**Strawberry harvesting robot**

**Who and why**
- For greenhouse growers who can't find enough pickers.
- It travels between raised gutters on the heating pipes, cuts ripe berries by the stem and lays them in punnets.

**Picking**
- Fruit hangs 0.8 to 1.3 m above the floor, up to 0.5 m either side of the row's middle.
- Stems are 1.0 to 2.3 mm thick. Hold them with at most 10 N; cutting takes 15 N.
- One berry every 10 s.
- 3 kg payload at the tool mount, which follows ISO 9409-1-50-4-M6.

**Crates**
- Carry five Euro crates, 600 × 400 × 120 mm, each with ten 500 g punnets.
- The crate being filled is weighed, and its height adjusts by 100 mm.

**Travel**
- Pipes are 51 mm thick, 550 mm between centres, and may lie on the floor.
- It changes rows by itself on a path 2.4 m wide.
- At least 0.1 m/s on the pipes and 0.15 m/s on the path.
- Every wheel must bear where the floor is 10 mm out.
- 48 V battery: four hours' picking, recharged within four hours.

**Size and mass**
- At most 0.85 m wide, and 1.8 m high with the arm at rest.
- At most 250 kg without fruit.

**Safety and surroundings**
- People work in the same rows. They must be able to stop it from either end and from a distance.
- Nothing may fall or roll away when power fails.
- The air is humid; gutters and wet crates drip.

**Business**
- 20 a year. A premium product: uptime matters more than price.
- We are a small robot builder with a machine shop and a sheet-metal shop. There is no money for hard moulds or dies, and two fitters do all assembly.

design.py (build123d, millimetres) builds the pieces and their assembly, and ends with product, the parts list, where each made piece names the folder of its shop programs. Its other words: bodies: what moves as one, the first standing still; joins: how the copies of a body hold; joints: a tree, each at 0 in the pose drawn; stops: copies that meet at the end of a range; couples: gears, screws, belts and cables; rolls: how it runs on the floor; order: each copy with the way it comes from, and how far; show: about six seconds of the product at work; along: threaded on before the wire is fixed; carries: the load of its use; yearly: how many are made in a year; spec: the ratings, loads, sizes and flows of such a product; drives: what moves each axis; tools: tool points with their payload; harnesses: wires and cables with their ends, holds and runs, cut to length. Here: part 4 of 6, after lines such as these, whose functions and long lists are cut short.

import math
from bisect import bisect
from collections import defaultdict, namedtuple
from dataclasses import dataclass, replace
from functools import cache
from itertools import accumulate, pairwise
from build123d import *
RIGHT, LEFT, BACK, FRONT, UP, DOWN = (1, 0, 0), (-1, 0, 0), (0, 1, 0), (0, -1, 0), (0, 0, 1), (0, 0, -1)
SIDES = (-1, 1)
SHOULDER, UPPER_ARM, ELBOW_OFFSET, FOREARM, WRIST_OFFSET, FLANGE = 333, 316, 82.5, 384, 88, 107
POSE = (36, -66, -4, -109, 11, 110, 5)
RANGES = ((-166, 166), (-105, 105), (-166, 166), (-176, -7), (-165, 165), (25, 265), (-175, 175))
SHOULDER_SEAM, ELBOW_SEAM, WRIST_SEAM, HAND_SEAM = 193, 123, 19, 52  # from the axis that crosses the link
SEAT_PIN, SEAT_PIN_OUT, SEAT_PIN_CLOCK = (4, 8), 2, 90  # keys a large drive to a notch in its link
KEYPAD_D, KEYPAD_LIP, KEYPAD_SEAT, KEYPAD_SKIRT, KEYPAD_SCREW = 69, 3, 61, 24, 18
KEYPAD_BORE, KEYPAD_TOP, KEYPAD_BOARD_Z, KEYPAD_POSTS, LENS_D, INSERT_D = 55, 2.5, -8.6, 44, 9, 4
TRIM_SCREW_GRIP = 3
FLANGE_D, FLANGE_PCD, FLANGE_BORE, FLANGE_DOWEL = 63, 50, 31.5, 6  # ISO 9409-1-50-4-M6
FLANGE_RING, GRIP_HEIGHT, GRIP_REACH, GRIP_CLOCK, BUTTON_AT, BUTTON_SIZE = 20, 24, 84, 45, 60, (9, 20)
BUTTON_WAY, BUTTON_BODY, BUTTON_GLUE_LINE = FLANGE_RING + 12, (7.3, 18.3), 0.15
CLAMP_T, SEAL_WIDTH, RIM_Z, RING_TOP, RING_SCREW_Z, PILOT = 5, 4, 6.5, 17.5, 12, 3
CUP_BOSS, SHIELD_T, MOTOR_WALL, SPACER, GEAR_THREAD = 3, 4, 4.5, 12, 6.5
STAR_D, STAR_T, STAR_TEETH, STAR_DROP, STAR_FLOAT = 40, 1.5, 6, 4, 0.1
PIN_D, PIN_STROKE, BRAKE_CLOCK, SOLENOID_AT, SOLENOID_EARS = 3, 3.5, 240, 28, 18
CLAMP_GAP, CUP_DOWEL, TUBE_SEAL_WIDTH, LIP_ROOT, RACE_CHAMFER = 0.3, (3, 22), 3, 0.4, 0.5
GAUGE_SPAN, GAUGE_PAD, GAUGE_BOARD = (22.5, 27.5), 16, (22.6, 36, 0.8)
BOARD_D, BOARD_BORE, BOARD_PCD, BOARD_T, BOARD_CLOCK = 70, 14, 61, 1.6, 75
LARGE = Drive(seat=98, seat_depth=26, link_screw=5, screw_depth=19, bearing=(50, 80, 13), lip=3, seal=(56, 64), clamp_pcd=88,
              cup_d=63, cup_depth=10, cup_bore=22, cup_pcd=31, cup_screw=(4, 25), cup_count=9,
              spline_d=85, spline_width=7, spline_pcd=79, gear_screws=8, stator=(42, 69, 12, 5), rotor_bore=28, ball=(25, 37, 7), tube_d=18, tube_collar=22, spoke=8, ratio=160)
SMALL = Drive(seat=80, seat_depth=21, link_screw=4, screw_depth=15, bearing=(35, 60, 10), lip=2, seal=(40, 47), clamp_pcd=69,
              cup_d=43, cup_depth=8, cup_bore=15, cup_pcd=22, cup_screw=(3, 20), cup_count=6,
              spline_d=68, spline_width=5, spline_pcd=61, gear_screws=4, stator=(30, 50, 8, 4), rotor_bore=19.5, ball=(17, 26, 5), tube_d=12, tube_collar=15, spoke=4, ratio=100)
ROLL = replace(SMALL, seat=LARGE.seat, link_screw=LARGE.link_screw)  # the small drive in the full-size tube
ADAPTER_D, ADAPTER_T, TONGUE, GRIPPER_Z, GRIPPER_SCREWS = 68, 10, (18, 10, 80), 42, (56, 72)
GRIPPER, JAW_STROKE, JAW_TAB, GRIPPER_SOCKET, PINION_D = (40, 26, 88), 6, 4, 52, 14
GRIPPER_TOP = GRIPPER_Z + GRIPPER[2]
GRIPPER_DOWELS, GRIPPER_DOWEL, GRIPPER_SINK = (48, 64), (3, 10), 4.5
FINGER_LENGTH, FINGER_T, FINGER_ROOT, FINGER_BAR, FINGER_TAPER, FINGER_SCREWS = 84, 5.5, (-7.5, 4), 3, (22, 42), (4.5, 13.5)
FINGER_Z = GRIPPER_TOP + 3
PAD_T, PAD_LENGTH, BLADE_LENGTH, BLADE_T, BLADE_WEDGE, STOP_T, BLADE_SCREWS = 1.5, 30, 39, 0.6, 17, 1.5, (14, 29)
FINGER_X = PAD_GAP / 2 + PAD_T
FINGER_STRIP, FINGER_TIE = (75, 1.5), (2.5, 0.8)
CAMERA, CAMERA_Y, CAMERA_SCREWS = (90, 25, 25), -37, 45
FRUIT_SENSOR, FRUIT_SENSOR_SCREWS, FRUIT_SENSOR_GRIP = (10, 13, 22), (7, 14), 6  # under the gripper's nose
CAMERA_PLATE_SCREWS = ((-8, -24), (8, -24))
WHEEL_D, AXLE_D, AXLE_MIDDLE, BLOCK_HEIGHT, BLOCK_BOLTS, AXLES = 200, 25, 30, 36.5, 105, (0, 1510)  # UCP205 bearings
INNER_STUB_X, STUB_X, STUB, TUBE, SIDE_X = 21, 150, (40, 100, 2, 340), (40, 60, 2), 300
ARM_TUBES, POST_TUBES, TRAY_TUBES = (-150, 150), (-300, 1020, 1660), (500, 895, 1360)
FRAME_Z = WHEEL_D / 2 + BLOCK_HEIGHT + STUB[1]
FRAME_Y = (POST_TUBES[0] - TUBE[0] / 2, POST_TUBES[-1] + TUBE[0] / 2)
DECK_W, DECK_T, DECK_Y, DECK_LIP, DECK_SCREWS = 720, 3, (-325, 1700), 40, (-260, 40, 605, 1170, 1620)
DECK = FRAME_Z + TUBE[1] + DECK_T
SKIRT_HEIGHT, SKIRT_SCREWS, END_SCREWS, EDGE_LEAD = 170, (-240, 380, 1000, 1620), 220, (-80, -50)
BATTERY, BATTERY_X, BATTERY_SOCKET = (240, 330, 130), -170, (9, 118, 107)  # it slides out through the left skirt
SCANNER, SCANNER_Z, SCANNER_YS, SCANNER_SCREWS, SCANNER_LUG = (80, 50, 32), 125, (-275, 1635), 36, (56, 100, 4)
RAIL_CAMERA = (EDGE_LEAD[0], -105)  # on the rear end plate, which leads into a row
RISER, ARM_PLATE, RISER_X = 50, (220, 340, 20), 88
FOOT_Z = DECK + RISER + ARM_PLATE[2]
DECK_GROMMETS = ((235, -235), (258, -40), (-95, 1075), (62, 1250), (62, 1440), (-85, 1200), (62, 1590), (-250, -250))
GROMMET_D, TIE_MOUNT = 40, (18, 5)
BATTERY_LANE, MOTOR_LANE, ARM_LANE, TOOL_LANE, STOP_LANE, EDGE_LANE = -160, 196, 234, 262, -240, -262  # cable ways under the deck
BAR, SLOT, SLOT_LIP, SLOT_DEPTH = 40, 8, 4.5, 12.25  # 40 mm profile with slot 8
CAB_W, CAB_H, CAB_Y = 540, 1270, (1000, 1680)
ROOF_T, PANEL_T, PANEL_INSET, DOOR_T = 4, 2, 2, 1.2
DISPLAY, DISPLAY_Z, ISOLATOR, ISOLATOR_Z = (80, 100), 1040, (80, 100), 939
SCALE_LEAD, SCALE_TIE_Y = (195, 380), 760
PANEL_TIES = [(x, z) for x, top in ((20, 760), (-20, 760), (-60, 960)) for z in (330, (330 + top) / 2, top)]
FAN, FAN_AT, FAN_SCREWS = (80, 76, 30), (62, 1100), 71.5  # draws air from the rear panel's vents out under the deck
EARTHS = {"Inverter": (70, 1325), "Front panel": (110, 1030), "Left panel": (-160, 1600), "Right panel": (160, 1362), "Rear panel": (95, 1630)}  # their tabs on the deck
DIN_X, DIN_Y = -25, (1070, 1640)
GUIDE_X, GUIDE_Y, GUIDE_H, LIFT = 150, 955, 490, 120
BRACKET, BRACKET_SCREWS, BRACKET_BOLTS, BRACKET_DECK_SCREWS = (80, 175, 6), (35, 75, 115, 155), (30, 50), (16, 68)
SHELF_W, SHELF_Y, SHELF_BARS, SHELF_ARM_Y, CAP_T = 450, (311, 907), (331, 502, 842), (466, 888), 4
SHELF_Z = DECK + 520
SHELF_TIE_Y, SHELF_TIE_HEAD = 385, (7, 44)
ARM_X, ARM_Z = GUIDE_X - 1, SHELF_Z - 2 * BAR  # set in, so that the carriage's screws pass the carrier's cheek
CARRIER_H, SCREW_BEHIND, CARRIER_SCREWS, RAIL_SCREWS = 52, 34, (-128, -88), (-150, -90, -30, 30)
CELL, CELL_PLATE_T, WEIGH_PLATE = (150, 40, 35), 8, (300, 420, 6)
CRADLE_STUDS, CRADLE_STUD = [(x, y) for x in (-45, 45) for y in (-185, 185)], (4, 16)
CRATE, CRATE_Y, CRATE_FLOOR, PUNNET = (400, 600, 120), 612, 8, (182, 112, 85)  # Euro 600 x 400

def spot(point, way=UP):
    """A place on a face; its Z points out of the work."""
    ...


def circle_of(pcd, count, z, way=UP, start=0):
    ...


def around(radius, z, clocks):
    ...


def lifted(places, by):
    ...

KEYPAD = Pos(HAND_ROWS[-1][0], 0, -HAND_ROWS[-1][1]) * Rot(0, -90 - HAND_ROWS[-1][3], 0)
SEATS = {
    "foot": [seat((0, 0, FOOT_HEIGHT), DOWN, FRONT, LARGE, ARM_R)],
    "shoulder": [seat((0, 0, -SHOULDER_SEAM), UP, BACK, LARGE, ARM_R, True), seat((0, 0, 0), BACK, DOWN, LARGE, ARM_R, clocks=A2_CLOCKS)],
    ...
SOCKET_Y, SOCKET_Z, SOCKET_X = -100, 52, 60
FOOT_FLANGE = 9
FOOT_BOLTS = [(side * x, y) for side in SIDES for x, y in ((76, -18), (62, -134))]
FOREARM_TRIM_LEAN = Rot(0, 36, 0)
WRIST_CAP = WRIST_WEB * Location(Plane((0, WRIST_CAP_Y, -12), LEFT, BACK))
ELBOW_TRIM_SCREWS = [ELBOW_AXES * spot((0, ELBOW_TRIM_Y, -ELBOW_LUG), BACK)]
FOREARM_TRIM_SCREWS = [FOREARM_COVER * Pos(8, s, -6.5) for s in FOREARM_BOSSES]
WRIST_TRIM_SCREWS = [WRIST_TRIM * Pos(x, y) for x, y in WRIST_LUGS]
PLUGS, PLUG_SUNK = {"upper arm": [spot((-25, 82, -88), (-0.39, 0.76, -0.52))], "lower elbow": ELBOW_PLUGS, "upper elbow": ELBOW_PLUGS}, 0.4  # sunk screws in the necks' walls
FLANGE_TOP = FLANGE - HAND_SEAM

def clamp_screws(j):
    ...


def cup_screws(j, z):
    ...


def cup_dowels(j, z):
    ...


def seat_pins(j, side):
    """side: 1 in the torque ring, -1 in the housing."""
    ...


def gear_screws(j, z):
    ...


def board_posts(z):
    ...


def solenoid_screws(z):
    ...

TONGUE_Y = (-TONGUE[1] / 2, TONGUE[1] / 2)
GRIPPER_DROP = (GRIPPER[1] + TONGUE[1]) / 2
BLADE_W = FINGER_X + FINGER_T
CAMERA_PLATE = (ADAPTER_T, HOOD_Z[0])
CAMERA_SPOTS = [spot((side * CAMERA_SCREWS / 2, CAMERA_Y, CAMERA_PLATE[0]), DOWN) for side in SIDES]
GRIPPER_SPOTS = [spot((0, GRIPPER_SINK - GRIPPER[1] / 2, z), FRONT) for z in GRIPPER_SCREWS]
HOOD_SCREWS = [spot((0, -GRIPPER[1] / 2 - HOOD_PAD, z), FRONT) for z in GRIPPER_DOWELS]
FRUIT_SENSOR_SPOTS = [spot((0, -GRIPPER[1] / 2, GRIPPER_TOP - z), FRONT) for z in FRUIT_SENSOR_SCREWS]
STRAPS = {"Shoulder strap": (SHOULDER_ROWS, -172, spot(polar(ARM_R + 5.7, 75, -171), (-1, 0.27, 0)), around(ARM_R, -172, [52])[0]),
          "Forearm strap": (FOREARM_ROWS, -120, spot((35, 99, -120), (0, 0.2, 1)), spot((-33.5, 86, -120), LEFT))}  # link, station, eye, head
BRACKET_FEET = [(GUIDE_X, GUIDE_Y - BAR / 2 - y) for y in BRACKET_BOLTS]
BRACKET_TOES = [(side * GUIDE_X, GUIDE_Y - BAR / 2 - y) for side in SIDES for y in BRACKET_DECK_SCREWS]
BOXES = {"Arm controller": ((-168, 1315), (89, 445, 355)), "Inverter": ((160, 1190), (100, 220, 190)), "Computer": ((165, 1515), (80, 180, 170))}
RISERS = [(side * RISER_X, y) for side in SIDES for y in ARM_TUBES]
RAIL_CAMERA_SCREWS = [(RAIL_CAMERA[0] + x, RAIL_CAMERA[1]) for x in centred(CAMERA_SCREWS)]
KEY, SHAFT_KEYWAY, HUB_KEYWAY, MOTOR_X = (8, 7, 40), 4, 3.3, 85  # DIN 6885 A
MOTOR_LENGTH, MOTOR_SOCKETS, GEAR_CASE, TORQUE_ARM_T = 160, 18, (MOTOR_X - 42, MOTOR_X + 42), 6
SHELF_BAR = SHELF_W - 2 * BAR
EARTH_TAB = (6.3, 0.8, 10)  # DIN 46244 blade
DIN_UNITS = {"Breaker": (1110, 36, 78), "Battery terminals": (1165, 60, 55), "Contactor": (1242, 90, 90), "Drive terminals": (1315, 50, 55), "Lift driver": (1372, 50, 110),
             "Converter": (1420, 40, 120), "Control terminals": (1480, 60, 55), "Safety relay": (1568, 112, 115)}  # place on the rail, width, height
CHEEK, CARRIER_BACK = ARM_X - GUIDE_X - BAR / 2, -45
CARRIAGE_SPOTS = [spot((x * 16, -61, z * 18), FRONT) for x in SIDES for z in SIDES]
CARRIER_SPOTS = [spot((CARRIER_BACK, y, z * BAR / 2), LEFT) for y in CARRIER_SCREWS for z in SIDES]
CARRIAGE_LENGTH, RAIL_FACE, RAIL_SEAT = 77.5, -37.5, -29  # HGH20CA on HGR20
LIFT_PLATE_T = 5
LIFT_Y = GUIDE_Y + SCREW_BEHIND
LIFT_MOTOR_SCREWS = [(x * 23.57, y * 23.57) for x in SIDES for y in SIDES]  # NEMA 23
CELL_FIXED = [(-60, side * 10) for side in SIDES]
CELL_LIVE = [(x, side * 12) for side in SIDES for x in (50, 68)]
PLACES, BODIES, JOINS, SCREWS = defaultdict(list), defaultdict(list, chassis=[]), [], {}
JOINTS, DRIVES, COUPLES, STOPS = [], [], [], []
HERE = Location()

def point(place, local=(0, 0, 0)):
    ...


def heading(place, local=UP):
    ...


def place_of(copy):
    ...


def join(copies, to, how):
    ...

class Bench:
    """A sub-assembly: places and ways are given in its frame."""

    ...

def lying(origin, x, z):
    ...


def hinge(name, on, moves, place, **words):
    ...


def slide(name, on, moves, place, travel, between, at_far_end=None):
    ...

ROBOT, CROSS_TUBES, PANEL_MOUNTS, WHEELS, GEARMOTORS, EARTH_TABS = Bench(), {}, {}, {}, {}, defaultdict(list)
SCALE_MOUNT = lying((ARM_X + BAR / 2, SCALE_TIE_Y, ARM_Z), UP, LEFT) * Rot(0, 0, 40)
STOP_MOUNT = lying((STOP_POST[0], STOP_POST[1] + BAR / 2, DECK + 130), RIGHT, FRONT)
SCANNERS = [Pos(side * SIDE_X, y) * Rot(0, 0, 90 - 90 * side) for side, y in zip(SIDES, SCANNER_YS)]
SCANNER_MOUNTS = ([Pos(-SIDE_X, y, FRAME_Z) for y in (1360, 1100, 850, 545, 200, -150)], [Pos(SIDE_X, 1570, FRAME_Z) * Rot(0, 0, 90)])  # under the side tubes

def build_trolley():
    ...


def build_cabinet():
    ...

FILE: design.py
def build_shelf():
    bolts = [(side * x, y) for side in SIDES for x, y in BRACKET_FEET]
    for side in SIDES:
        guide, level = Bench(Pos(side * GUIDE_X, GUIDE_Y, DECK)), Pos(0, 0, ARM_Z - DECK)
        bar = guide.put("Shelf guide")
        guide.put_all("Slot nut M8", [lying((0, -BAR / 2, z), UP, FRONT) for z in BRACKET_SCREWS], DOWN, 200)
        guide.put_all("Slot nut M5", [level * lying((0, -BAR / 2, z), UP, FRONT) for z in RAIL_SCREWS], UP, 230)
        guide.put("Guide bracket", Pos(0, -BAR / 2), FRONT, 30)
        guide.screw("Button", 8, 16, [spot((0, -BAR / 2 - BRACKET[2], z), FRONT) for z in BRACKET_SCREWS])
        rail = guide.step([guide.lay("Guide rail", level), guide.lay("Carriage", level, "shelf")], FRONT, 40)
        for pair in (RAIL_SCREWS[:2], RAIL_SCREWS[2:]):
            guide.screw("Cap", 5, 20, [level * spot((0, RAIL_SEAT, z), FRONT) for z in pair])
        guide.steps[-1]["aside"] = {rail[1]: [0, 0, -LIFT]}
        join(guide.put("End cap", spot((0, 0, GUIDE_H), DOWN), UP, 20), bar, "press")
        ROBOT.fit(f"guide {bar[-1]}", guide, FRONT, 100)
    ROBOT.screw("Cap", 5, 16, [spot((*p, DECK + BRACKET[2])) for p in BRACKET_TOES])
    lift = Bench(Pos(GUIDE_X, LIFT_Y, FRAME_Z - LIFT_PLATE_T))
    motor, spindle, nut = lift.step([lift.lay("Lift motor"), lift.lay("Lift screw", body="lift screw"),
                                     lift.lay("Lift nut", Pos(0, 0, ARM_Z - CARRIER_H / 2 - lift.frame.position.Z), "shelf")])
    lift.put("Lift plate", HERE, UP, 560)
    lift.screw("Countersunk", 4, 12, [Pos(*p, LIFT_PLATE_T - 0.2) for p in LIFT_MOTOR_SCREWS])
    ROBOT.fit("lift drive", lift, DOWN, 720)
    ROBOT.screw("Button", 8, 90, [spot((*p, DECK + BRACKET[2])) for p in bolts])
    ROBOT.along_axes("Lock nut M8", [lying((x, y, FRAME_Z - LIFT_PLATE_T * (x > 0)), RIGHT, DOWN) for x, y in bolts], 40)
    carriers = [Pos(side * GUIDE_X, GUIDE_Y, ARM_Z) * Rot(0, 90 - 90 * side, 0) for side in SIDES]
    join(nut, ROBOT.put_all("Shelf carrier", carriers, UP, 120, "shelf")[1], "press")
    ROBOT.screw("Cap", 5, 16, [c * p for c in carriers for p in CARRIAGE_SPOTS], "shelf")
    frame, shelf, arm_top = Bench(body="shelf"), Bench(body="shelf"), SHELF_Z - BAR
    for side in SIDES:
        place = lying((side * (SHELF_W - BAR) / 2, SHELF_Y[0], SHELF_Z - BAR / 2), RIGHT, BACK)
        bar = frame.put("Shelf side bar", place, (side, 0, 0), 40)
        join(frame.put("End cap", place, FRONT, 20), bar, "press")
        join(frame.put("End cap", place * spot((0, 0, SHELF_Y[1] - SHELF_Y[0]), DOWN), BACK, 20), bar, "press")
        join(frame.put("Shelf tie", lying((place.position.X, SHELF_TIE_Y, place.position.Z), (side, 0, 0), (0, -side, 0)), in_place="tied"), bar, "tie")
        if side < 0:
            frame.put_all("Shelf cross bar", [lying((-SHELF_BAR / 2, y, SHELF_Z - BAR / 2), UP, RIGHT) for y in SHELF_BARS], RIGHT, 40)
            corners = [Pos(k * ARM_X, y, arm_top) * Rot(0, 0, turn) * Pos(0, -BAR / 2) for k in SIDES for y, turn in zip(SHELF_BARS[1:], (180, 0))]
            frame.put_all("Slot nut M6", [c * lying((0, 0, 20), RIGHT, FRONT) for c in corners], RIGHT, SHELF_BAR)
        frame.screw("Button", 8, 60, [spot((side * SHELF_W / 2, y, SHELF_Z - BAR / 2), (side, 0, 0)) for y in SHELF_BARS])
    join(frame.put("Shelf slot cover", lying((0, SHELF_Y[0], SHELF_Z - BAR / 2), RIGHT, FRONT), FRONT, 20), "Shelf cross bar-1", "snap")
    shelf.steps = frame.steps
    for side, carrier, pair in zip(SIDES, carriers, (corners[:2], corners[2:])):
        arm, place = Bench(body="shelf"), lying((side * ARM_X, SHELF_ARM_Y[0], ARM_Z), RIGHT, BACK)
        bar = arm.put("Shelf arm", place)
        arm.put_all("Slot nut M6", [*(c * lying((0, -20, 0), BACK, UP) for c in pair), lying((side * ARM_X, CRATE_Y, arm_top), BACK, UP),
                                    *(carrier * lying((CHEEK, y, z * BAR / 2), BACK, LEFT) for y in CARRIER_SCREWS for z in SIDES)], BACK, 420)
        join(arm.put("Tall end cap", place, FRONT, 20), bar, "press")
        shelf.fit(f"shelf arm {bar[-1]}", arm, DOWN, 40)
    join(shelf.put("Tie mount", SCALE_MOUNT, RIGHT, 40), bar, "glue")
    shelf.put_all("Corner bracket", corners, UP, 60)
    shelf.screw("Button", 6, 16, [c * spot((0, -20, 6)) for c in corners] + [c * spot((0, -6, 20), FRONT) for c in corners])
    scale_pan = Bench(Pos(0, CRATE_Y, arm_top), "shelf")
    scale_pan.put("Cell plate")
    scale_pan.put("Load cell", Pos(0, 0, CELL_PLATE_T), UP, 40)
    scale_pan.screw("Button", 6, 16, [spot((*p, 0), DOWN) for p in CELL_FIXED])
    shelf.fit("scale", scale_pan, UP, 60)
    shelf.screw("Button", 6, 16, [spot((side * ARM_X, CRATE_Y, arm_top + CELL_PLATE_T)) for side in SIDES])
    ROBOT.fit("shelf", shelf, FRONT, 120)
    ROBOT.screw("Cap", 6, 35, [c * p for c in carriers for p in CARRIER_SPOTS], "shelf")
    top = Pos(0, CRATE_Y, arm_top + CELL_PLATE_T + CELL[2] + WEIGH_PLATE[2])
    ROBOT.put("Weigh plate", top * Pos(0, 0, -WEIGH_PLATE[2]), UP, 40, "shelf")
    ROBOT.screw("Countersunk", 6, 16, [top * Pos(*p, -0.1) for p in CELL_LIVE], "shelf")
    nest = Bench(top, "shelf")
    cradle = nest.put("Crate cradle")
    join(nest.put_all("Clinch stud", [spot((*p, PANEL_T), DOWN) for p in CRADLE_STUDS], UP, 30), cradle, "press")
    ROBOT.fit("cradle", nest, UP, 40)
    ROBOT.along_axes("Lock nut M4", [top * spot((*p, -WEIGH_PLATE[2]), DOWN) for p in CRADLE_STUDS], 140, "shelf")
    top *= Pos(0, 0, PANEL_T)
    join(crate := ROBOT.put("Crate", top, UP, 100, "shelf"), cradle, "rests")
    join(ROBOT.put_all("Punnet", [top * Pos(side * (PUNNET[0] + 1) / 2, k * (PUNNET[1] + 1), CRATE_FLOOR) for side in SIDES for k in range(-2, 3)], UP, 140, "shelf"), crate, "rests")
    slide("lift", "chassis", "shelf", Pos(GUIDE_X, GUIDE_Y + RAIL_SEAT, ARM_Z), [-LIFT, 0], rail)
    hinge("lift screw", "chassis", "lift screw", lift.frame)
    COUPLES.append({"follows": "lift screw", "drive": "lift", "ratio": -180, "between": [spindle, nut], "unit": True})
    DRIVES.append({"joint": "lift", "by": [motor, spindle], "rated": 400, "peak": 800, "speed": 20, "brake": True})


def link_frames(angles=POSE):
    frames = [Pos(0, 0, FOOT_Z) * Rot(0, 0, 90)]
    steps = (((0, 0, SHOULDER), 0), ((0, 0, 0), -90), ((0, -UPPER_ARM, 0), 90), ((ELBOW_OFFSET, 0, 0), 90), ((-ELBOW_OFFSET, FOREARM, 0), -90), ((0, 0, 0), 90), ((WRIST_OFFSET, 0, 0), 90))
    for (shift, twist), angle in zip(steps, angles):
        frames.append(frames[-1] * Pos(shift) * Rot(twist, 0, 0) * Rot(0, 0, angle))
    return frames


ON_AXES = (Rot(0, 0, -90), Rot(0, 0, 180), lying((0, 0, 0), LEFT, BACK), Pos(ELBOW_OFFSET, 0, 0), lying((0, 0, 0), RIGHT, FRONT), HERE, lying((0, 0, 0), FRONT, LEFT), Pos(0, 0, HAND_SEAM))
LINKS = {link: frame * own for link, frame, own in zip(SEATS, link_frames(), ON_AXES)}
TOOL = LINKS["flange"] * Pos(0, 0, FLANGE_TOP) * Rot(0, 0, -90)
STEM_TOOL = TOOL * Pos(0, -GRIPPER_DROP, 0)
# Each axis: its drive, then the link and the seat that hold its housing. A3 and A4 ride in the link that they move.
AXES = {"A1": (LARGE, "foot", 0), "A2": (LARGE, "shoulder", 1), "A3": (LARGE, "lower elbow", 0), "A4": (LARGE, "upper elbow", 0),
        "A5": (ROLL, "upper elbow", 1), "A6": (SMALL, "forearm", 1), "A7": (SMALL, "wrist", 1)}
CARTRIDGES = {axis: LINKS[link] * SEATS[link][k].place * Rot(180, 0, 0) for axis, (_, link, k) in AXES.items()}
WIRED = {}


def body_of(link):
    return "chassis" if link == "foot" else link

def build_drive(axis, fixed, output, ring_seat):
    j, rotor, pin = AXES[axis][0], f"{axis} rotor", f"{axis} brake pin"
    size = "Large" if j is LARGE else "Small"
    outer = "Forearm" if j is ROLL else size
    unit, flange, motor, shaft, shield = (Bench(CARTRIDGES[axis], body) for body in (fixed, output, fixed, rotor, fixed))
    flange.frame, turn = ring_seat, unit.frame.inverse() * ring_seat
    housing = unit.put(f"{outer} gear housing")
    unit.step([unit.lay(f"{size} roller outer ring"), unit.lay(f"{size} roller inner ring", body=output)], UP, 30)
    clamp = unit.put(f"{size} clamp ring", HERE, UP, 20)
    unit.screw("Countersunk", 3, 12, clamp_screws(j))
    join(unit.put(f"{size} lip seal", Pos(0, 0, 1.4), UP, 20), clamp, "press")
    ring = unit.put(f"{outer} torque ring", turn, UP, 30, output)
    flange.put(f"{size} output flange")
    flange.put(f"{size} flange O-ring", Pos(0, 0, -PILOT - 3), UP, 10)
    unit.fit(f"{axis} flange", flange, DOWN, 50)
    _, cup = unit.step([unit.lay(f"{size} circular spline"), unit.lay(f"{size} flexspline", turn, output)], DOWN, 40)
    join(unit.along_axes("Cup dowel", [turn * p for p in cup_dowels(j, j.boss_z - CUP_BOSS + CUP_DOWEL[1])], 50, output), ring, "press")
    unit.screw("Gear", *j.cup_screw, [turn * p for p in cup_screws(j, j.boss_z - CUP_BOSS)], output)
    join(tube := unit.put(f"{size} cable tube", HERE, UP, 110, output), ring, "glue")
    can = motor.put(f"{size} motor housing")
    join(stator := motor.put(f"{size} stator", HERE, UP, 60), can, "glue")
    spindle = shaft.put(f"{size} rotor shaft")
    join(magnets := shaft.put(f"{size} rotor", HERE, DOWN, 50), spindle, "glue")
    for z, way in ((j.wall_z, DOWN), (j.front_ball_z, UP)):
        ball = shaft.step([shaft.lay(f"{size} ball inner ring", Pos(0, 0, z - j.ball[2])), shaft.lay(f"{size} ball outer ring", Pos(0, 0, z - j.ball[2]), fixed)], way, 30)
        join(ball[0], spindle, "press")
    motor.fit(f"{axis} shaft", shaft, UP, 60)
    join(ball[1], shield.put(f"{size} end shield"), "press")
    shield.put(f"{size} shield O-ring", Pos(0, 0, j.shield_z - 2), UP, 10)
    motor.fit(f"{axis} shield", shield, UP, 30)
    join(cam := motor.put(f"{size} wave generator", HERE, UP, 20, rotor), spindle, "press")
    join(motor.put(f"{size} tube seal", Pos(0, 0, j.hub_z - TUBE_SEAL_WIDTH), UP, 10, rotor), cam, "press")
    star_z, back = j.back_z - STAR_DROP - STAR_T, Pos(0, 0, j.back_z) * Rot(0, 0, BRAKE_CLOCK)
    join(band := motor.put(f"{size} friction band", Pos(0, 0, star_z), DOWN, 20, rotor), spindle, "press")  # slips when the pin drops in at speed
    join(motor.put(f"{size} star wheel", Pos(0, 0, star_z), DOWN, 20, rotor), band, "press")
    brake = motor.step([motor.lay("Brake solenoid", back), motor.lay("Brake pin", back, pin)], DOWN, 30)
    motor.screw("Cap", 2.5, 6, solenoid_screws(j.back_z - 1.5))
    join(motor.put(f"{size} motor magnet", HERE, DOWN, 20, rotor), spindle, "press")
    unit.fit(f"{axis} motor", motor, DOWN, 70)
    unit.screw("Gear", 3, round(j.spline_width + SHIELD_T + MOTOR_WALL + GEAR_THREAD), gear_screws(j, j.motor_z - MOTOR_WALL))  # set in sealant, as they pass inside the O-ring
    join(unit.put(f"{size} output magnet", HERE, DOWN, 20, output), tube, "glue")
    unit.along_axes("Board spacer", board_posts(j.back_z), 25)
    board = unit.put("Drive board", Pos(0, 0, j.board_z) * Rot(180, 0, 0), DOWN, 20)
    unit.screw("Button", 3, 6, board_posts(j.board_z - BOARD_T))
    join([stator, brake[0]], board, "solder")
    join(unit.put("Board grommet", Pos(0, 0, j.board_z) * Rot(180, 0, 0), DOWN, 20), board, "snap")
    join(bridge := unit.put("Gauge board", turn * Pos(0, 0, RING_TOP), UP, 20, output), ring, "glue")
    gauges = unit.put_all("Strain gauge", [turn * Pos(0, 0, RING_TOP) * Rot(0, 0, a) for a in (0, 180)], UP, 20, output)  # on opposite spokes torque adds up, tilt and side force cancel
    join(gauges, ring, "glue")
    join(gauges, bridge, "solder")
    for piece, places, body in ((housing, seat_pins(j, -1), fixed), (ring, [turn * p for p in seat_pins(j, 1)], output)):
        join(unit.along_axes("Seat pin", lifted(places, SEAT_PIN_OUT - SEAT_PIN[1]), 20, body), piece, "press")
    join(bush := unit.put(f"{size} cable bush", HERE, UP, 20, output), tube, "press")
    hinge(rotor, fixed, rotor, unit.frame * Pos(0, 0, j.stack_z) * Rot(180 * (axis in ("A3", "A4")), 0, 0))
    slide(pin, fixed, pin, unit.frame * back * spot((SOLENOID_AT, 0, -5.25), LEFT), [0, PIN_STROKE], brake)
    JOINTS[-1]["holds_by"] = brake  # the coil holds the pin back; without power its spring drives it into the star wheel
    COUPLES.append({"follows": rotor, "drive": axis, "ratio": j.ratio if axis in ("A3", "A4") else -j.ratio, "between": [cam, cup], "unit": True})
    rated, peak, speed = (87, 110, 150) if j is LARGE else (12, 30, 180)  # the controller's limits; at 70 % in the gears the motors give 90 and 19 Nm without end
    DRIVES.append({"joint": axis, "by": [stator, magnets], "rated": rated, "peak": peak, "speed": speed, "brake": True})
    WIRED[axis] = (board, bridge, bush)
    return unit


def fasten(link, s):
    ROBOT.screw("Countersunk", s.size, 16 if s.size == 5 else 12, lifted([LINKS[link] * p for p in s.screws], -s.sunk), body_of(link))


def build_arm():
    ROBOT.put_all("Riser", [Pos(*p, DECK) for p in RISERS], UP, 40)
    ROBOT.put("Arm plate", Pos(0, 0, DECK + RISER), UP, 40)
    ROBOT.screw("Cap", 8, 150, [spot((*p, FOOT_Z)) for p in RISERS])
    ROBOT.along_axes("Lock nut M8", [spot((*p, FRAME_Z), DOWN) for p in RISERS], 40)
    ROBOT.put("Foot", LINKS["foot"], UP, 40)
    ROBOT.screw("Cap", 8, 25, [spot((*p, FOOT_Z + FOOT_FLANGE)) for p in FOOT_BOLTS])
    for side, piece in zip(SIDES, ("Blanking plug", "Arm socket")):
        ROBOT.along_axes(piece, [spot((side * SOCKET_X, SOCKET_Y, FOOT_Z + SOCKET_Z), (side, 0, 0))], 40)
    links = list(SEATS)
    for k, (axis, (_, home, _)) in enumerate(AXES.items()):
        on, moves, frame = links[k], links[k + 1], link_frames()[k + 1]
        mouth = SEATS[on][min(k, 1)]
        way = heading(LINKS[on] * mouth.place, DOWN)
        hinge(axis, body_of(on), moves, Location(CARTRIDGES[axis].position, frame.orientation), range=[end - POSE[k] for end in RANGES[k]])  # kept by the controller
        output, ring = (moves, SEATS[moves][0]) if home == on else (on, mouth)
        ROBOT.fit(f"{axis} drive", build_drive(axis, body_of(home), output, LINKS[output] * ring.place), way, 110)
        fasten(on, mouth)
        ROBOT.put("Tool flange" if moves == "flange" else moves.capitalize(), LINKS[moves], way, 110, moves)
        fasten(moves, SEATS[moves][0])
        ROBOT.screw("Countersunk", 3, 6, lifted([LINKS[moves] * p for p in PLUGS.get(moves, [])], -PLUG_SUNK), moves)
    for link, trim, cap, screws in (("lower elbow", "Elbow trim", "Elbow cap", ELBOW_TRIM_SCREWS), ("upper elbow", "Elbow trim", "Elbow cap", ELBOW_TRIM_SCREWS),
                                    ("forearm", "Forearm trim", "Forearm cover", FOREARM_TRIM_SCREWS), ("wrist", "Wrist trim", "Wrist cap", WRIST_TRIM_SCREWS)):
        way = heading(LINKS[link] * screws[0])
        shell = ROBOT.put(trim, LINKS[link] * (FOREARM_TRIM_LEAN.inverse() if link == "forearm" else HERE), way, 50, link)
        ROBOT.screw("Cap", 3, 8, lifted([LINKS[link] * p for p in screws], TRIM_SCREW_GRIP), link)
        join(ROBOT.put(cap, LINKS[link], heading(LINKS[link] * WRIST_CAP) if link == "wrist" else way, 40, link), shell, "glue")  # transfer tape
    join(ROBOT.put("Wrist band", LINKS["wrist"] * lying((0, 1 - WRIST_SEAM, 0), LEFT, BACK), heading(LINKS["wrist"]), 60, "wrist"), "Wrist-1", "glue")
    pad = Bench(LINKS["wrist"] * KEYPAD, "wrist")
    pad.put("Keypad bezel")
    mat = pad.put("Key mat", HERE, DOWN, 40)
    join(pad.put("Keypad lens", HERE, DOWN, 40), mat, "press")
    pad.put("Keypad board", Pos(0, 0, KEYPAD_BOARD_Z - BOARD_T), DOWN, 40)
    pad.screw("Pan", 2.2, 6.5, circle_of(KEYPAD_POSTS, 4, KEYPAD_BOARD_Z - BOARD_T, DOWN, 45))
    join(pad.along_axes("Threaded insert", around(0.2 - KEYPAD_BORE / 2, -KEYPAD_SCREW, (90, 270)), 10), "Keypad bezel-1", "glue")
    ROBOT.fit("keypad", pad, heading(pad.frame), 50)
    fasten("wrist", SEATS["wrist"][2])
    join(grip := ROBOT.put("Guiding grip", GRIP, heading(GRIP), 60, "flange"), "Tool flange-1", "glue")
    join(ROBOT.put("Guiding button", GRIP * Pos(BUTTON_AT, 0), heading(GRIP, DOWN), 15, "flange"), grip, "glue")


GRIP = LINKS["flange"] * Pos(0, 0, FLANGE_RING) * Rot(0, 0, GRIP_CLOCK)


def build_tool():
    tool = Bench(TOOL, "flange")
    tool.steps = ROBOT.steps
    join(tool.put("Flange dowel", Pos(0, FLANGE_PCD / 2, -6), UP, 30), "Tool flange-1", "press")
    adapter = tool.put("Tool adapter", HERE, UP, 30)
    tool.screw("Countersunk", 6, 16, circle_of(FLANGE_PCD, 4, ADAPTER_T, start=45))
    join(tool.along_axes("Gripper dowel", [spot((0, TONGUE_Y[0] + 6, z), FRONT) for z in GRIPPER_DOWELS], 20), adapter, "press")
    tool.frame = STEM_TOOL
    halves = {"right jaw": HERE, "left jaw": Rot(0, 0, 180)}
    camera = Bench(STEM_TOOL, "flange")
    camera.put("Camera plate", Pos(0, GRIPPER_DROP, ADAPTER_T))
    camera.put("Depth camera", Pos(0, CAMERA_Y, CAMERA_PLATE[1]), UP, 30)
    camera.screw("Cap", 3, 8, CAMERA_SPOTS)
    tool.fit("camera", camera, FRONT, 60)
    tool.screw("Countersunk", 4, 12, [Pos(x, y + GRIPPER_DROP, CAMERA_PLATE[1] - 0.2) for x, y in CAMERA_PLATE_SCREWS])
    case, pinion, *jaws = tool.step([tool.lay("Gripper"), tool.lay("Gripper pinion", body="pinion"), *(tool.lay("Gripper jaw", turn, body) for body, turn in halves.items())], FRONT, 60)
    tool.screw("Cap", 4, 30, GRIPPER_SPOTS)
    tool.put("Tool hood", HERE, UP, 120)
    tool.screw("Button", 3, 10, HOOD_SCREWS)
    tool.put("Fruit sensor", HERE, FRONT, 30)
    tool.screw("Button", 3, 10, lifted(FRUIT_SENSOR_SPOTS, FRUIT_SENSOR_GRIP))
    tip, top = FINGER_Z + FINGER_LENGTH, FINGER_ROOT[0] + FINGER_BAR
    for side, body, jaw, (cutter, thick, screw) in zip((1, -1), halves, jaws, (("Blade", BLADE_T, 3), ("Blade stop", STOP_T, 4))):
        finger, middle = Bench(STEM_TOOL, body), side * (FINGER_X + FINGER_T / 2)
        steel = finger.put("Finger", lying((middle + FINGER_T / 2, 0, FINGER_Z), UP, LEFT))
        pad = finger.put("Stem pad", lying((side * (FINGER_X - PAD_T / 2) + PAD_T / 2, FINGER_ROOT[0], tip - PAD_LENGTH), UP, LEFT), (-side, 0, 0), 10)
        join(pad, steel, "glue")  # silicone adhesive
        finger.put(cutter, lying((0, top + thick * (side > 0), tip), DOWN, (0, -side, 0)), BACK, 10)
        finger.screw("Cap", 1.6, screw, [spot((middle, top + thick, tip - z), BACK) for z in BLADE_SCREWS])
        if side < 0:
            join(finger.put("Finger strip", lying((middle, FINGER_ROOT[0], FINGER_Z), UP, FRONT), FRONT, 10), steel, "glue")
            join(finger.put("Finger tie", Pos(middle, top - (FINGER_BAR + FINGER_STRIP[1]) / 2, FINGER_Z + FINGER_TAPER[1] + 0.3), in_place="tied"), steel, "tie")
        tool.fit(body, finger, FRONT, 30)
        tool.screw("Button", 3, 8, [spot((side * (BLADE_W + JAW_TAB), 0, FINGER_Z + z), (side, 0, 0)) for z in FINGER_SCREWS], body)
        slide(body, "flange", body, STEM_TOOL * spot((0, 0, GRIPPER_TOP - 5), (side, 0, 0)), [0, JAW_STROKE], ["Blade-1", "Blade stop-1"], [jaw, case])
    hinge("pinion", "flange", "pinion", STEM_TOOL * Pos(0, 0, GRIPPER_TOP - 18))
    per_degree = math.radians(PINION_D / 2)
    COUPLES.extend([{"follows": "pinion", "drive": "right jaw", "ratio": 1 / per_degree, "between": [pinion, jaws[0]], "unit": True},
                    {"follows": "left jaw", "drive": "pinion", "ratio": per_degree, "between": [jaws[1], pinion], "unit": True}])
    DRIVES.append({"joint": "right jaw", "by": [case, pinion], "rated": 40, "peak": 70, "speed": 40, "brake": True})
    for name, link in zip(STRAPS, ("shoulder", "forearm")):
        join(ROBOT.put(name, LINKS[link], body=link, in_place="tied"), f"{link.capitalize()}-1", "tie")
    join(ROBOT.put("Forearm clip", LINKS["forearm"], heading(LINKS["forearm"], RIGHT), 40, "forearm"), "Forearm-1", "glue")


def fit_skirts():
    for y, side in zip(FRAME_Y, SIDES):
        face = lying((0, y, FRAME_Z + TUBE[1] / 2), (-side, 0, 0), (0, side, 0))
        if side < 0:
            ROBOT.along_axes("End plate", [face], 50)
        else:
            rear = Bench(face)
            rear.put("End plate")
            rear.put("Rail camera", Pos(*RAIL_CAMERA, PANEL_T), UP, 30)
            rear.screw("Button", 3, 6, [spot((*p, 0), DOWN) for p in RAIL_CAMERA_SCREWS])
            ROBOT.fit("rear end plate", rear, BACK, 50)
        ROBOT.along_axes("Safety edge", lifted([face], PANEL_T), 50)
        ROBOT.screw("Cap", 5, 16, [face * Pos(k * END_SCREWS, 0, PANEL_T + 3) for k in SIDES])
    for side in SIDES:
        ROBOT.put("Skirt", lying((side * (DECK_W + PANEL_T) / 2 - PANEL_T / 2, 0, DECK), BACK, RIGHT), (side, 0, 0), 30)
        ROBOT.screw("Button", 5, 12, [spot((side * (DECK_W / 2 + PANEL_T), y, DECK - 25), (side, 0, 0)) for y in SKIRT_SCREWS])


build_trolley()
build_cabinet()
build_shelf()
build_arm()
build_tool()
fit_skirts()


# ---------------------------------------------------------------- wiring
# 48 V, 27 A: battery, breaker, isolator, battery terminals; from there the inverter (17 A), converter (2.5 A), monitor, fan and contactor.
#   The charging socket feeds these terminals with 10 A through a 15 A fuse; a bridge in the charger's plug holds the safety relay open.
# 48 V switched, 8 A: contactors, drive terminals; from there two gearmotors on each cable (own drivers, encoders and brakes) and the lift driver (motor, brake and encoder).
# 230 V, 2.6 A: inverter to arm controller, plugged at both ends. Its 48 V arm bus (11 A, on four pins a pole; the wrist's 5.5 A on two), CAN and two torque-off lines run
#   from drive board to drive board; the controller plans all axes together within that power. Each board carries its motor's bridge, a suppressor, both encoders, the
#   torque gauges' amplifier and the brake solenoid's 12 V output. A7's also reads keypad and guiding button, and has its CAN terminator switched on.
# Earth: the inverter's goes to the arm controller and to the deck; each panel has its own wire to the deck.
# 24 V, 5 A: converter, control terminals; from there the computer (4 A fuse; both cameras, load cell, CAN), the safety relay (2 A; radio stop receiver, both scanners) and the gripper (1 A).
#   The gripper's supply and both its commands from the computer go through contacts of the safety relay; its 0 V and the fruit sensor's signal pass by through terminals there.
# Stop: two buttons, two edges, two scanners and the radio stop open the safety relay. It drops both contactors, the gripper, the arm controller's servo supply and both
#   torque-off lines, each of which takes the 12 V from every joint's gate drivers and brake. All brakes close without power. The blue button on the rear panel resets it.
HARNESSES = []
BUS = (*[("+48V", "AWG24 PTFE flex red", 2.75)] * 4, *[("GND", "AWG24 PTFE flex black", 2.75)] * 4, ("CANH", "AWG28 PTFE flex yellow", 0.05), ("CANL", "AWG28 PTFE flex green", 0.05),
       ("STO1", "AWG28 PTFE flex violet", 0.01), ("STO2", "AWG28 PTFE flex pink", 0.01))
ALL_PINS, WRIST_PINS, ARM_SOCKET_PINS = range(1, len(BUS) + 1), (1, 2, 5, 6, 9, 10, 11, 12), (1, 1, 2, 2, 3, 3, 4, 4, 5, 6, 7, 8)
ARM_CORES = (("+48V", "red", 5.5), ("+48V", "pink", 5.5), ("GND", "black", 5.5), ("GND", "blue", 5.5), ("CANH", "yellow 0.25 mm2", 0.05), ("CANL", "green 0.25 mm2", 0.05),
             ("STO1", "violet 0.25 mm2", 0.01), ("STO2", "white 0.25 mm2", 0.01))
BRIDGE = (("+3V3", "orange", 13), ("SIG+", "white", 15), ("GND", "brown", 14), ("SIG-", "blue", 16))  # with their pins at the drive board
GRIPPER_CORES = (("+24V", "brown"), ("OPEN", "white"), ("0V", "blue"), ("SHUT", "black"), ("HELD", "grey"))


def end(copy, by, place, **words):
    return {"on": copy, "by": by, "at": point(place), "out": heading(place), "row": heading(place, RIGHT), **words}


def held(copy, place):
    return {"by": copy, "at": point(place), "along": heading(place)}


def inside(link, *points):
    return [point(LINKS[link], p) for p in points]


class Harness:
    def __init__(self, name, after=None):
        self.ends, self.holds, self.runs, self.wires, self.cables = {}, {}, [], [], []
        HARNESSES.append({"name": name, **({"after": after} if after else {}), **vars(self)})

    def socket(self, axis, ref):
        self.ends[name := axis + ref] = {"board": WIRED[axis][0], "ref": ref}
        return name

    def joint(self, axis):
        """From a drive board through the cable tube to the bush on the torque ring, and on to the gauge board."""
        j, (_, gauge, bush), plug = AXES[axis][0], WIRED[axis], self.socket(axis, "J2")
        through, tail = TUBE_LEADS[j is LARGE]
        self.holds[axis] = held(bush, CARTRIDGES[axis] * Pos(0, 0, RING_TOP + 0.5))
        self.ends[axis + "gauge"] = {"board": gauge, "ref": "J1"}
        self.runs += [[plug, through, point(CARTRIDGES[axis], (0, 0, j.board_z + 10)), axis],
                      [axis, tail, point(place_of(gauge), (0, GAUGE_PAD / 2, 18)), axis + "gauge"]]
        self.wires += [[net, f"{plug}.{pin}", f"{axis}gauge.{k + 1}", f"AWG28 PTFE flex {colour}", 0.01] for k, (net, colour, pin) in enumerate(BRIDGE)]
        self.ends[plug].update(fitted_in_place=True, after=bush)
        return plug

    def taped(self, link, place):
        self.holds["wall"] = {**held("tape", LINKS[link] * place), "on": f"{link.capitalize()}-1", "after": f"{link.capitalize()}-1"}
        return "wall"

    def bus(self, start, finish, *run, pins=ALL_PINS, start_pins=None):
        self.runs.append({"via": list(run), "cover": "twisted"})
        self.wires += [[BUS[b - 1][0], f"{start}.{a}", f"{finish}.{b}", *BUS[b - 1][1:]] for a, b in zip(start_pins or pins, pins)]

    def way(self, start, *stops, **words):
        """A run between two ends; stops are lengths, points and holds."""
        self.ends.update(a=start, b=stops[-1])
        via = []
        for stop in stops[:-1]:
            if isinstance(stop, dict):
                self.holds[f"h{len(self.holds) + 1}"] = stop
            via.append(f"h{len(self.holds)}" if isinstance(stop, dict) else stop)
        self.runs.append({"via": ["a", *via, "b"], **words})


TUBE_LEADS = ((100, 38), (110, 38))  # small and large drive: through the tube, to the gauge
NECK_WALL, BLADE_WALL = spot((49.3, 17, -105), (0, 0.5, 1)), spot((16, 84.9, -112), (0, 0.2, 1))
INLINE_PAIR = lying((43.5, 17, -105), (0, 1, -0.5), (0, 0.5, 1))  # on the upper arm's wall


def wire_arm():
    h = Harness("Foot", "Arm socket-1")
    h.ends["socket"] = end("Arm socket-1", "solder", lying((SOCKET_X - 22, SOCKET_Y, FOOT_Z + SOCKET_Z), BACK, LEFT), pitch=2.5)
    h.bus("socket", plug := h.socket("A1", "J1"), "socket", 190, *inside("foot", (0, -85, 40), (0, -45, 25)), plug, start_pins=ARM_SOCKET_PINS)
    h = Harness("Shoulder", WIRED["A1"][2])
    h.bus(h.joint("A1"), plug := h.socket("A2", "J1"), "A1", 100, h.taped("shoulder", NECK_WALL), 150, *inside("shoulder", (25, 65, -65), (10, 98, -42)), plug)
    h = Harness("Forearm", WIRED["A5"][2])
    h.bus(h.joint("A5"), plug := h.socket("A6", "J1"), "A5", 180, *inside("forearm", (0, 5, -220), (12, 50, -182), (16, 74, -152), (16, 83, -132)), h.taped("forearm", BLADE_WALL), 115,
          *inside("forearm", (15, 97, -75), (10, 103, -42)), plug, pins=WRIST_PINS)
    h = Harness("Wrist", WIRED["A6"][2])
    h.bus(h.joint("A6"), plug := h.socket("A7", "J1"), "A6", 125, *inside("wrist", (-4, 20, -8), (-25, 14, -38), (-35, 10, -54)), plug, pins=WRIST_PINS)
    h = Harness("Upper arm", WIRED["A2"][2])
    h.ends["plug"] = {**end("Upper arm-1", "Micro-Fit 2x6", LINKS["upper arm"] * INLINE_PAIR), "mates": "Roll.plug"}  # either drive comes out with its own leads
    h.bus(h.joint("A2"), "plug", "A2", 135, *inside("upper arm", (5, 48, -15), (30, 42, -60)), "plug")
    h = Harness("Roll", WIRED["A3"][2])
    h.ends["plug"] = {**end("Upper arm-1", "Micro-Fit 2x6", LINKS["upper arm"] * INLINE_PAIR * Rot(180, 0, 0)), "mates": "Upper arm.plug"}
    h.bus(h.joint("A3"), "plug", "A3", 115, *inside("upper arm", (0, -20, -140), (28, -15, -150)), "plug")
    h = Harness("Lower elbow", WIRED["A3"][2])
    h.bus(plug := h.socket("A3", "J1"), h.joint("A4"), plug, 140, *inside("lower elbow", (-66, -7, -27), (-70, 12, -18), (-40, 40, -12), (-8, 42, -3)), "A4")
    h = Harness("Upper elbow", "Upper elbow-1")
    h.bus(plug := h.socket("A4", "J1"), onward := h.socket("A5", "J1"), plug, 130, *inside("upper elbow", (-50, 65, -15), (-70, 35, -30)), onward, pins=WRIST_PINS)
    h = Harness("Flange", WIRED["A7"][2])
    plug = h.joint("A7")
    h.ends["button"] = end("Guiding button-1", "solder", GRIP * lying((BUTTON_AT - BUTTON_BODY[0] / 2, 0, 11.5), BACK, LEFT), pitch=3)
    h.runs.append(["A7", 80, point(GRIP, (15, 0, 12)), point(GRIP, (32, 0, 12)), "button"])
    h.wires += [[net, f"{plug}.{17 + k}", f"button.{k + 1}", "AWG28 PTFE flex grey", 0.01] for k, net in enumerate(("BUTTON", "GND"))]
    loom("Keypad", "AWG28 PTFE", 0.02, (("+3V3", "orange"), ("GND", "black"), ("KEYS", "white"), ("LAMP", "blue")),
         {"board": WIRED["A7"][0], "ref": "J3"}, 110, *inside("wrist", (-36, -15, -75), (-42, -5, -105)), {"board": "Keypad board-1", "ref": "J1"}, after=WIRED["A7"][2])


def loom(name, wire, amps, nets, *way, after=None, **words):
    h = Harness(name, after)
    h.way(*way, **words)
    h.wires += [[net, f"a.{k + 1}", f"b.{k + 1}", f"{wire} {colour}", amps] for k, (net, colour) in enumerate(nets)]


def cable(name, kind, d, cores, *way, after=None):
    h = Harness(name, after)
    h.way(*way)
    load = {"cores": [[net, str(k + 1), str(k + 1), colour, amps] for k, (net, colour, amps) in enumerate(cores)]} if isinstance(cores, tuple) else {"amps": cores}
    h.cables.append({"kind": kind, "d": d, "from": "a", "to": "b", **load})


def terminal(unit, x, y=0, pitch=6):
    at, _, height = DIN_UNITS[unit]
    return end(f"{unit}-1", "ferrule", lying((DIN_X + x, at + y, DECK + height), BACK, UP), pitch=pitch)


def port(box, by, y, z, **words):
    """On the side of a box that looks toward the DIN rail."""
    (x, at), size = BOXES[box]
    side = -1 if x > 0 else 1
    return end(f"{box}-1", by, lying((x + side * size[0] / 2, at + y, DECK + z), BACK, (side, 0, 0)), **words)


def behind(fitting, depth, y, pitch):
    """The terminals on the back of a fitting in the rear panel."""
    return end(f"{fitting}-1", "ferrule", place_of(f"{fitting}-1") * lying((0, y, -depth), RIGHT, DOWN), pitch=pitch)


def under(y, x, d):
    """Tied to its mount under the frame's cross tube at y."""
    return tied(Pos(x, y, FRAME_Z), d)


def tied(mount, d):
    return {"tie": f"Tie mount-{PLACES['Tie mount'].index(mount) + 1}", "at": point(mount, (0, 0, -TIE_MOUNT[1] - d / 2 - 0.3)), "along": heading(mount, BACK)}


def over(x, y, z):
    return [x, y, DECK + z]


def grommet(k, dx=0, dy=0):
    """Down through a grommet of the deck."""
    x, y = DECK_GROMMETS[k]
    return [over(x + dx, y + dy, 15), over(x + dx, y + dy, -20)]


def up_the_panel(x, d):
    """Ties on the back of the front panel, with the lengths between them."""
    ties = [{"tie": mount, "at": over(x, CAB_Y[0] + PANEL_INSET + PANEL_T + TIE_MOUNT[1] + d / 2 + 0.3, z), "along": UP} for (lane, z), mount in PANEL_MOUNTS.items() if lane == x]
    return [ties[0], *(stop for a, b in pairwise(ties) for stop in (b["at"][2] - a["at"][2] + 1, b))]


def supply(plus, minus="0V"):
    return (plus, "red"), (minus, "black")


def wire_power():
    rail, panel, back = "Safety relay-1", PANEL_MOUNTS[PANEL_TIES[0]], CAB_Y[0] + PANEL_INSET
    hung = {"after": "@front panel"}  # the front panel is wired on the bench; its tails go to the rail once it hangs
    loom("Battery", "6 mm2", 27, supply("B+", "B-"), terminal("Breaker", -28, pitch=18), 345, over(-80, 1095, 115), *grommet(2), over(-130, 1075, -75), under(1020, BATTERY_LANE, 10.2), 290,
         (-195, 945, 190), (-275, 915, 180), end("Battery-1", "SB50", place_of("Battery-1") * lying((-BATTERY[0] / 2 - BATTERY_SOCKET[0], *BATTERY_SOCKET[1:]), UP, BACK)),
         after=rail, cover="braid")
    loom("Charging", "2.5 mm2", 10, supply("+48V"), terminal("Battery terminals", -10, 16, 8), 690, over(-45, 1220, 240), over(-45, 1420, 285), over(-10, 1590, 295),
         behind("Charging socket", 20, 4, 9), after="@drip tray", cover="ties")
    for name, unit, nets, side, lengths in (("Isolator feed", "Breaker", supply("F+", "F-"), 1, (285, 142)), ("Isolator return", "Battery terminals", supply("+48V"), -1, (325, 142))):
        loom(name, "6 mm2", 27, nets, terminal(unit, 28 * side, 7 * (side - 1), 14) | hung, lengths[0], over(20 * side - 15, 1070, 200), *up_the_panel(20 * side, 9), lengths[1],
             end("Isolator-1", "ferrule", lying(over(20 * side, back + 18, ISOLATOR_Z - ISOLATOR[1] / 2 + 4.2), RIGHT, DOWN), pitch=12), after=panel)
    loom("Monitor", "0.5 mm2", 0.05, supply("+48V"), terminal("Battery terminals", -28, 18) | hung, 350, over(-65, 1100, 230), *up_the_panel(-60, 4), 95,
         end("Battery monitor-1", "ferrule", lying(over(4.2 - DISPLAY[0] / 2, back + 15, DISPLAY_Z), UP, LEFT), pitch=5), after=panel)
    loom("Inverter", "4 mm2", 17, supply("+48V"), terminal("Battery terminals", 28, -16, 10), 170, over(30, 1149, 140), port("Inverter", "ferrule", -40, 160, pitch=14), after=rail)
    loom("Contactor feed", "2.5 mm2", 8, supply("+48V"), terminal("Battery terminals", 28, 16, 8), 145, over(3, 1200, 135), terminal("Contactor", 28, -12, 12), after=rail)
    loom("Drive supply", "2.5 mm2", 8, supply("D+", "D-"), terminal("Contactor", -28, 13, 12), 145, over(-53, 1280, 135), terminal("Drive terminals", -28, -12, 8), after=rail)
    loom("Converter", "1.5 mm2", 2.5, supply("+48V"), terminal("Battery terminals", 8, 0), 410, over(-17, 1210, 190), over(-17, 1380, 190), terminal("Converter", 8, -8), after=rail)
    loom("Control supply", "1.5 mm2", 5, supply("+24V"), terminal("Converter", -28, 8), 150, over(-53, 1450, 155), terminal("Control terminals", -28, -12), after=rail)
    loom("Computer", "1.5 mm2", 2.5, supply("+24V"), terminal("Control terminals", 28, -16), 165, over(45, 1460, 90), port("Computer", "pluggable 5.08 2", -60, 25), after=rail)
    loom("Relay supply", "0.75 mm2", 1.2, supply("+24V"), terminal("Control terminals", -28, 16), 145, over(-53, 1510, 150), terminal("Safety relay", -28, -37), after=rail)
    loom("Coil", "0.5 mm2", 0.3, (("K1", "red"), ("K2", "orange"), ("K-", "black"), ("MIRROR1", "white"), ("MIRROR2", "grey")),
         terminal("Safety relay", -10, -33, 5), 480, over(-35, 1490, 210), over(-35, 1270, 210), terminal("Contactor", -10, -12, 5), after=rail, cover="ties")
    cable("Mains", "3x0.75 mains cable", 6, (("L", "brown", 2.6), ("N", "blue", 2.6), ("PE", "green-yellow", 0)),
          end("Inverter-1", "C13", lying(over(160, 1130, 190), BACK, UP)), 305, over(100, 1135, 320), port("Arm controller", "C13", -175, 320), after=rail)
    loom("Fan", "0.25 mm2", 0.1, supply("+48V"), terminal("Battery terminals", -10, -18), 235, over(-15, 1140, 115), over(45, 1175, 60), end("Fan-1", "lead", spot(over(FAN_AT[0], FAN_AT[1] + FAN[0] / 2, 15), BACK)), after=rail)


def wire_earths():
    for name, length in zip(EARTHS, (165, 150, 175, 175, 175)):
        ends = [end(tab, "spade 6.3", place_of(tab) * Pos(0, 0, EARTH_TAB[2])) for tab in EARTH_TABS[name]] + [port("Inverter", "ferrule", 90, 150)]
        loom(f"{name} earth", "2.5 mm2 flex", 0, [("PE", "green-yellow")], ends[0], length, ends[1], after="Safety relay-1")

def wire_drives():
    rail, feed = "Safety relay-1", (("D+", "brown", 2.8), ("D-", "blue", 2.8), ("CANH", "white", 0.05), ("CANL", "black", 0.05))
    def socket(axle, side, outer):
        y = AXLES[axle > 0] - axle * MOTOR_LENGTH
        return end(GEARMOTORS[axle, side], "M12 4", spot((side * (MOTOR_X + outer * MOTOR_SOCKETS), y, WHEEL_D / 2), (0, -axle, 0)))

    motors = [socket(-1, 1, 1), socket(1, -1, 1)]
    for axle, name in zip(SIDES, ("Front link", "Rear link")):
        cable(name, "4x0.75 screened cable", 6.8, feed, socket(axle, -1, -1), 230, socket(axle, 1, -1), after=rail)
    cable("Front drive", "4x0.75 screened cable", 6.8, feed, terminal("Drive terminals", 28, -12, 5), 575, over(36, 1290, 135), *grommet(3, 0, -9), over(140, 1160, -85), under(1020, MOTOR_LANE, 6.8), 126,
          under(895, MOTOR_LANE, 6.8), 398, under(500, MOTOR_LANE, 6.8), 350, motors[0], after=rail)
    cable("Rear drive", "4x0.75 screened cable", 6.8, feed, terminal("Drive terminals", 20, 13, 5), 685, over(34, 1310, 150), *grommet(3, -7, 6), (10, 1195, 150), (-80, 1215, 105), motors[1], after=rail)
    cable("Lift supply", "4x0.75 screened cable", 6.8, feed, terminal("Drive terminals", -5, -12, 5), 250, over(-38, 1332, 185), terminal("Lift driver", -28, 10, 5), after=rail)
    cable("Lift motor", "6x0.5 screened cable", 7, (("A+", "black", 2), ("A-", "green", 2), ("B+", "red", 2), ("B-", "blue", 2), ("BR+", "white", 0.2), ("BR-", "brown", 0.2)),
          terminal("Lift driver", 28, 0, 5), 660, over(40, 1315, 200), *grommet(3, 8, 5), (120, 1170, 175), end("Lift motor-1", "M12 6", spot((GUIDE_X, LIFT_Y + 28.5, FRAME_Z - 65), BACK)), after="@lift drive")
    cable("Lift encoder", "4x0.14 screened cable", 4.5, (("E+", "brown", 0.1), ("EA", "white", 0.01), ("E-", "blue", 0.1), ("EB", "black", 0.01)),
          terminal("Lift driver", 10, 0, 5), 750, over(35, 1320, 220), *grommet(3, 9, -5), (110, 1170, 135), end("Lift motor-1", "M8 4", spot((GUIDE_X, LIFT_Y + 20, FRAME_Z - 131), BACK)), after="@lift drive")
    loom("CAN", "0.34 mm2", 0.05, (("CANH", "yellow"), ("CANL", "green")), port("Computer", "pluggable 3.81 2", -78, 155), 435, over(20, 1410, 250), over(-62, 1350, 215),
         terminal("Drive terminals", -30, 14), after=rail, cover="twisted")
    cable("Network", "Cat6", 5.5, 0.1, port("Computer", "RJ45", 70, 150), 295, over(0, 1540, 260), port("Arm controller", "RJ45", 190, 310), after=rail)
    cable("Rail camera", "USB cable", 4, 0.7, port("Computer", "USB-A", 35, 155), 400, over(70, 1560, 110), *grommet(6, 12, -1), (78, 1610, 180),
          end("Rail camera-1", "lead", place_of("Rail camera-1") * spot((0, 0, 0), DOWN)))
    cable("Arm", "4x1+4x0.25 screened cable", 9, ARM_CORES,
          port("Arm controller", "M23 8", -115, 190, exit=DOWN, fitted_in_place=True), 675, *grommet(5), (0, 1165, 185), (190, 1120, 200), under(1020, ARM_LANE, 9), 126, under(895, ARM_LANE, 9), 398, under(500, ARM_LANE, 9), 353,
          under(150, ARM_LANE, 9), 302, under(-150, ARM_LANE, 9), 385, *grommet(0)[::-1], over(205, -150, 115), end("Arm socket-1", "M23 8", spot((SOCKET_X + 16, SOCKET_Y, FOOT_Z + SOCKET_Z), RIGHT)))
    cable("Scale", "4x0.14 robot cable", 3.9, (("+5V", "red", 0.05), ("0V", "black", 0.05), ("A", "white", 0.01), ("B", "green", 0.01)), port("Computer", "pluggable 3.81 4", -58, 155, fitted_in_place=True), 650,
          over(70, 1380, 320), over(SCALE_LEAD[0], 1100, SCALE_LEAD[1]), held("Panel grommet-1", place_of("Panel grommet-1") * Pos(0, 0, 1)), 300, over(190, 880, 325), tied(SCALE_MOUNT, 3.9), 332,
          over(177, 722, 473), over(150, 700, 490), over(20, 675, 497),
          end("Load cell-1", "lead", place_of("Load cell-1") * spot((-58, CELL[1] / 2, 16), BACK)))


def wire_stops():
    def channels(name):
        return tuple((f"{name}{k + 1}", colour, 0.05) for k, colour in enumerate(("brown", "white", "blue", "black")))

    def scanner(name):
        return ("+24V", "brown", 0.25), (f"{name}1", "white", 0.05), ("0V", "blue", 0.25), (f"{name}2", "black", 0.05)

    kind, d = "4x0.25 cable", 4.6
    buttons = [end(f"Stop button-{k}", "ferrule", place_of(f"Stop button-{k}") * spot((0, 0, -42), DOWN), pitch=4.5) for k in (1, 2)]
    edges = [end(f"Safety edge-{k}", "lead", place_of(f"Safety edge-{k}") * spot((*EDGE_LEAD, 0), DOWN)) for k in (1, 2)]
    scanners = [end(f"Safety scanner-{k + 1}", "M12 4", place * Pos(SCANNER[0] / 2, 0, SCANNER_Z + SCANNER[1]), exit=heading(place, FRONT)) for k, place in enumerate(SCANNERS)]
    lanes = [[Pos(lane, y, FRAME_Z) for y in sorted(TRAY_TUBES + ARM_TUBES, reverse=True)] for lane in (STOP_LANE, EDGE_LANE)]
    for name, nets, at, y, mounts, lengths, last in (("Deck stop", channels("D"), (30, -35), -22, lanes[0], (760, 285, *grommet(7, 5, -8)[::-1], tied(STOP_MOUNT, d), 160), buttons[0]),
                                                     ("Front edge", channels("F"), (30, -13), 0, lanes[1], (770, 345), edges[0]),
                                                     ("Front scanner", scanner("FS"), (10, 35), 22, SCANNER_MOUNTS[0], (830, 135), scanners[0])):
        ties = [stop for a, b in pairwise(mounts) for stop in (a.position.Y - b.position.Y + 0.5, tied(b, d))]  # taut, so that the battery slides in below
        cable(name, kind, d, nets, terminal("Safety relay", *at, 5), lengths[0], over(35, 1572 + y / 2, 175), *grommet(6, -4, y / 2), (0, 1600 + y / 2, 255), (-170, 1545 + y, 255),
              (mounts[0].position.X, 1440, 228), tied(mounts[0], d), *ties, *lengths[1:], last)
    cable("Rear edge", kind, d, channels("R"), terminal("Safety relay", 30, 9, 5), 415, over(38, 1588, 180), *grommet(6, 6, 7), edges[1])
    cable("Rear scanner", kind, d, scanner("RS"), terminal("Safety relay", 30, 31, 5), 580, over(42, 1595, 195), *grommet(6, 6, -9), (150, 1590, 255), (240, 1572, 232),
          tied(SCANNER_MOUNTS[1][0], d), 90, scanners[1], after="Safety relay-1")
    cable("Rear stop", kind, d, channels("S"), terminal("Safety relay", 10, 9, 5), 370, over(30, 1570, 340), buttons[1], after="@drip tray")
    cable("Radio stop", "6x0.25 cable", 5.4, (*channels("W"), ("+24V", "red", 0.1), ("0V", "grey", 0.1)), terminal("Safety relay", 10, -27, 5), 350, over(-40, 1535, 330),
          end("Stop receiver-1", "M12 6", place_of("Stop receiver-1") * spot((0, 0, -20), DOWN)), after="@drip tray")
    cable("Arm stop", kind, d, channels("ARM"), terminal("Safety relay", -10, -1, 5), 200, over(-25, 1530, 230), port("Arm controller", "M12 4", 190, 250), after="Safety relay-1")
    cable("Reset", "2x0.25 cable", 4, channels("RESET")[:2], terminal("Safety relay", 30, 48, 5), 400, over(70, 1585, 300), over(135, 1575, 380), behind("Reset button", 42, 0, 8), after="@drip tray")
    cable("Charger bridge", "2x0.25 cable", 4, channels("PLUGGED")[:2], terminal("Safety relay", -10, 24, 5), 250, over(-20, 1585, 260), behind("Charging socket", 20, -5, 6), after="@drip tray")
    loom("Tool supply", "0.34 mm2", 0.2, GRIPPER_CORES[:1], terminal("Control terminals", -10, 16), 150, over(-42, 1515, 150), terminal("Safety relay", -28, -25), after="Safety relay-1")
    loom("Tool command", "0.34 mm2", 0.2, (*GRIPPER_CORES[1:], ("STOPPED", "pink")), port("Computer", "pluggable 3.81 5", -35, 155), 295, over(40, 1490, 205), over(-45, 1535, 205),
         terminal("Safety relay", -28, -10, 5), after="Safety relay-1", cover="ties")
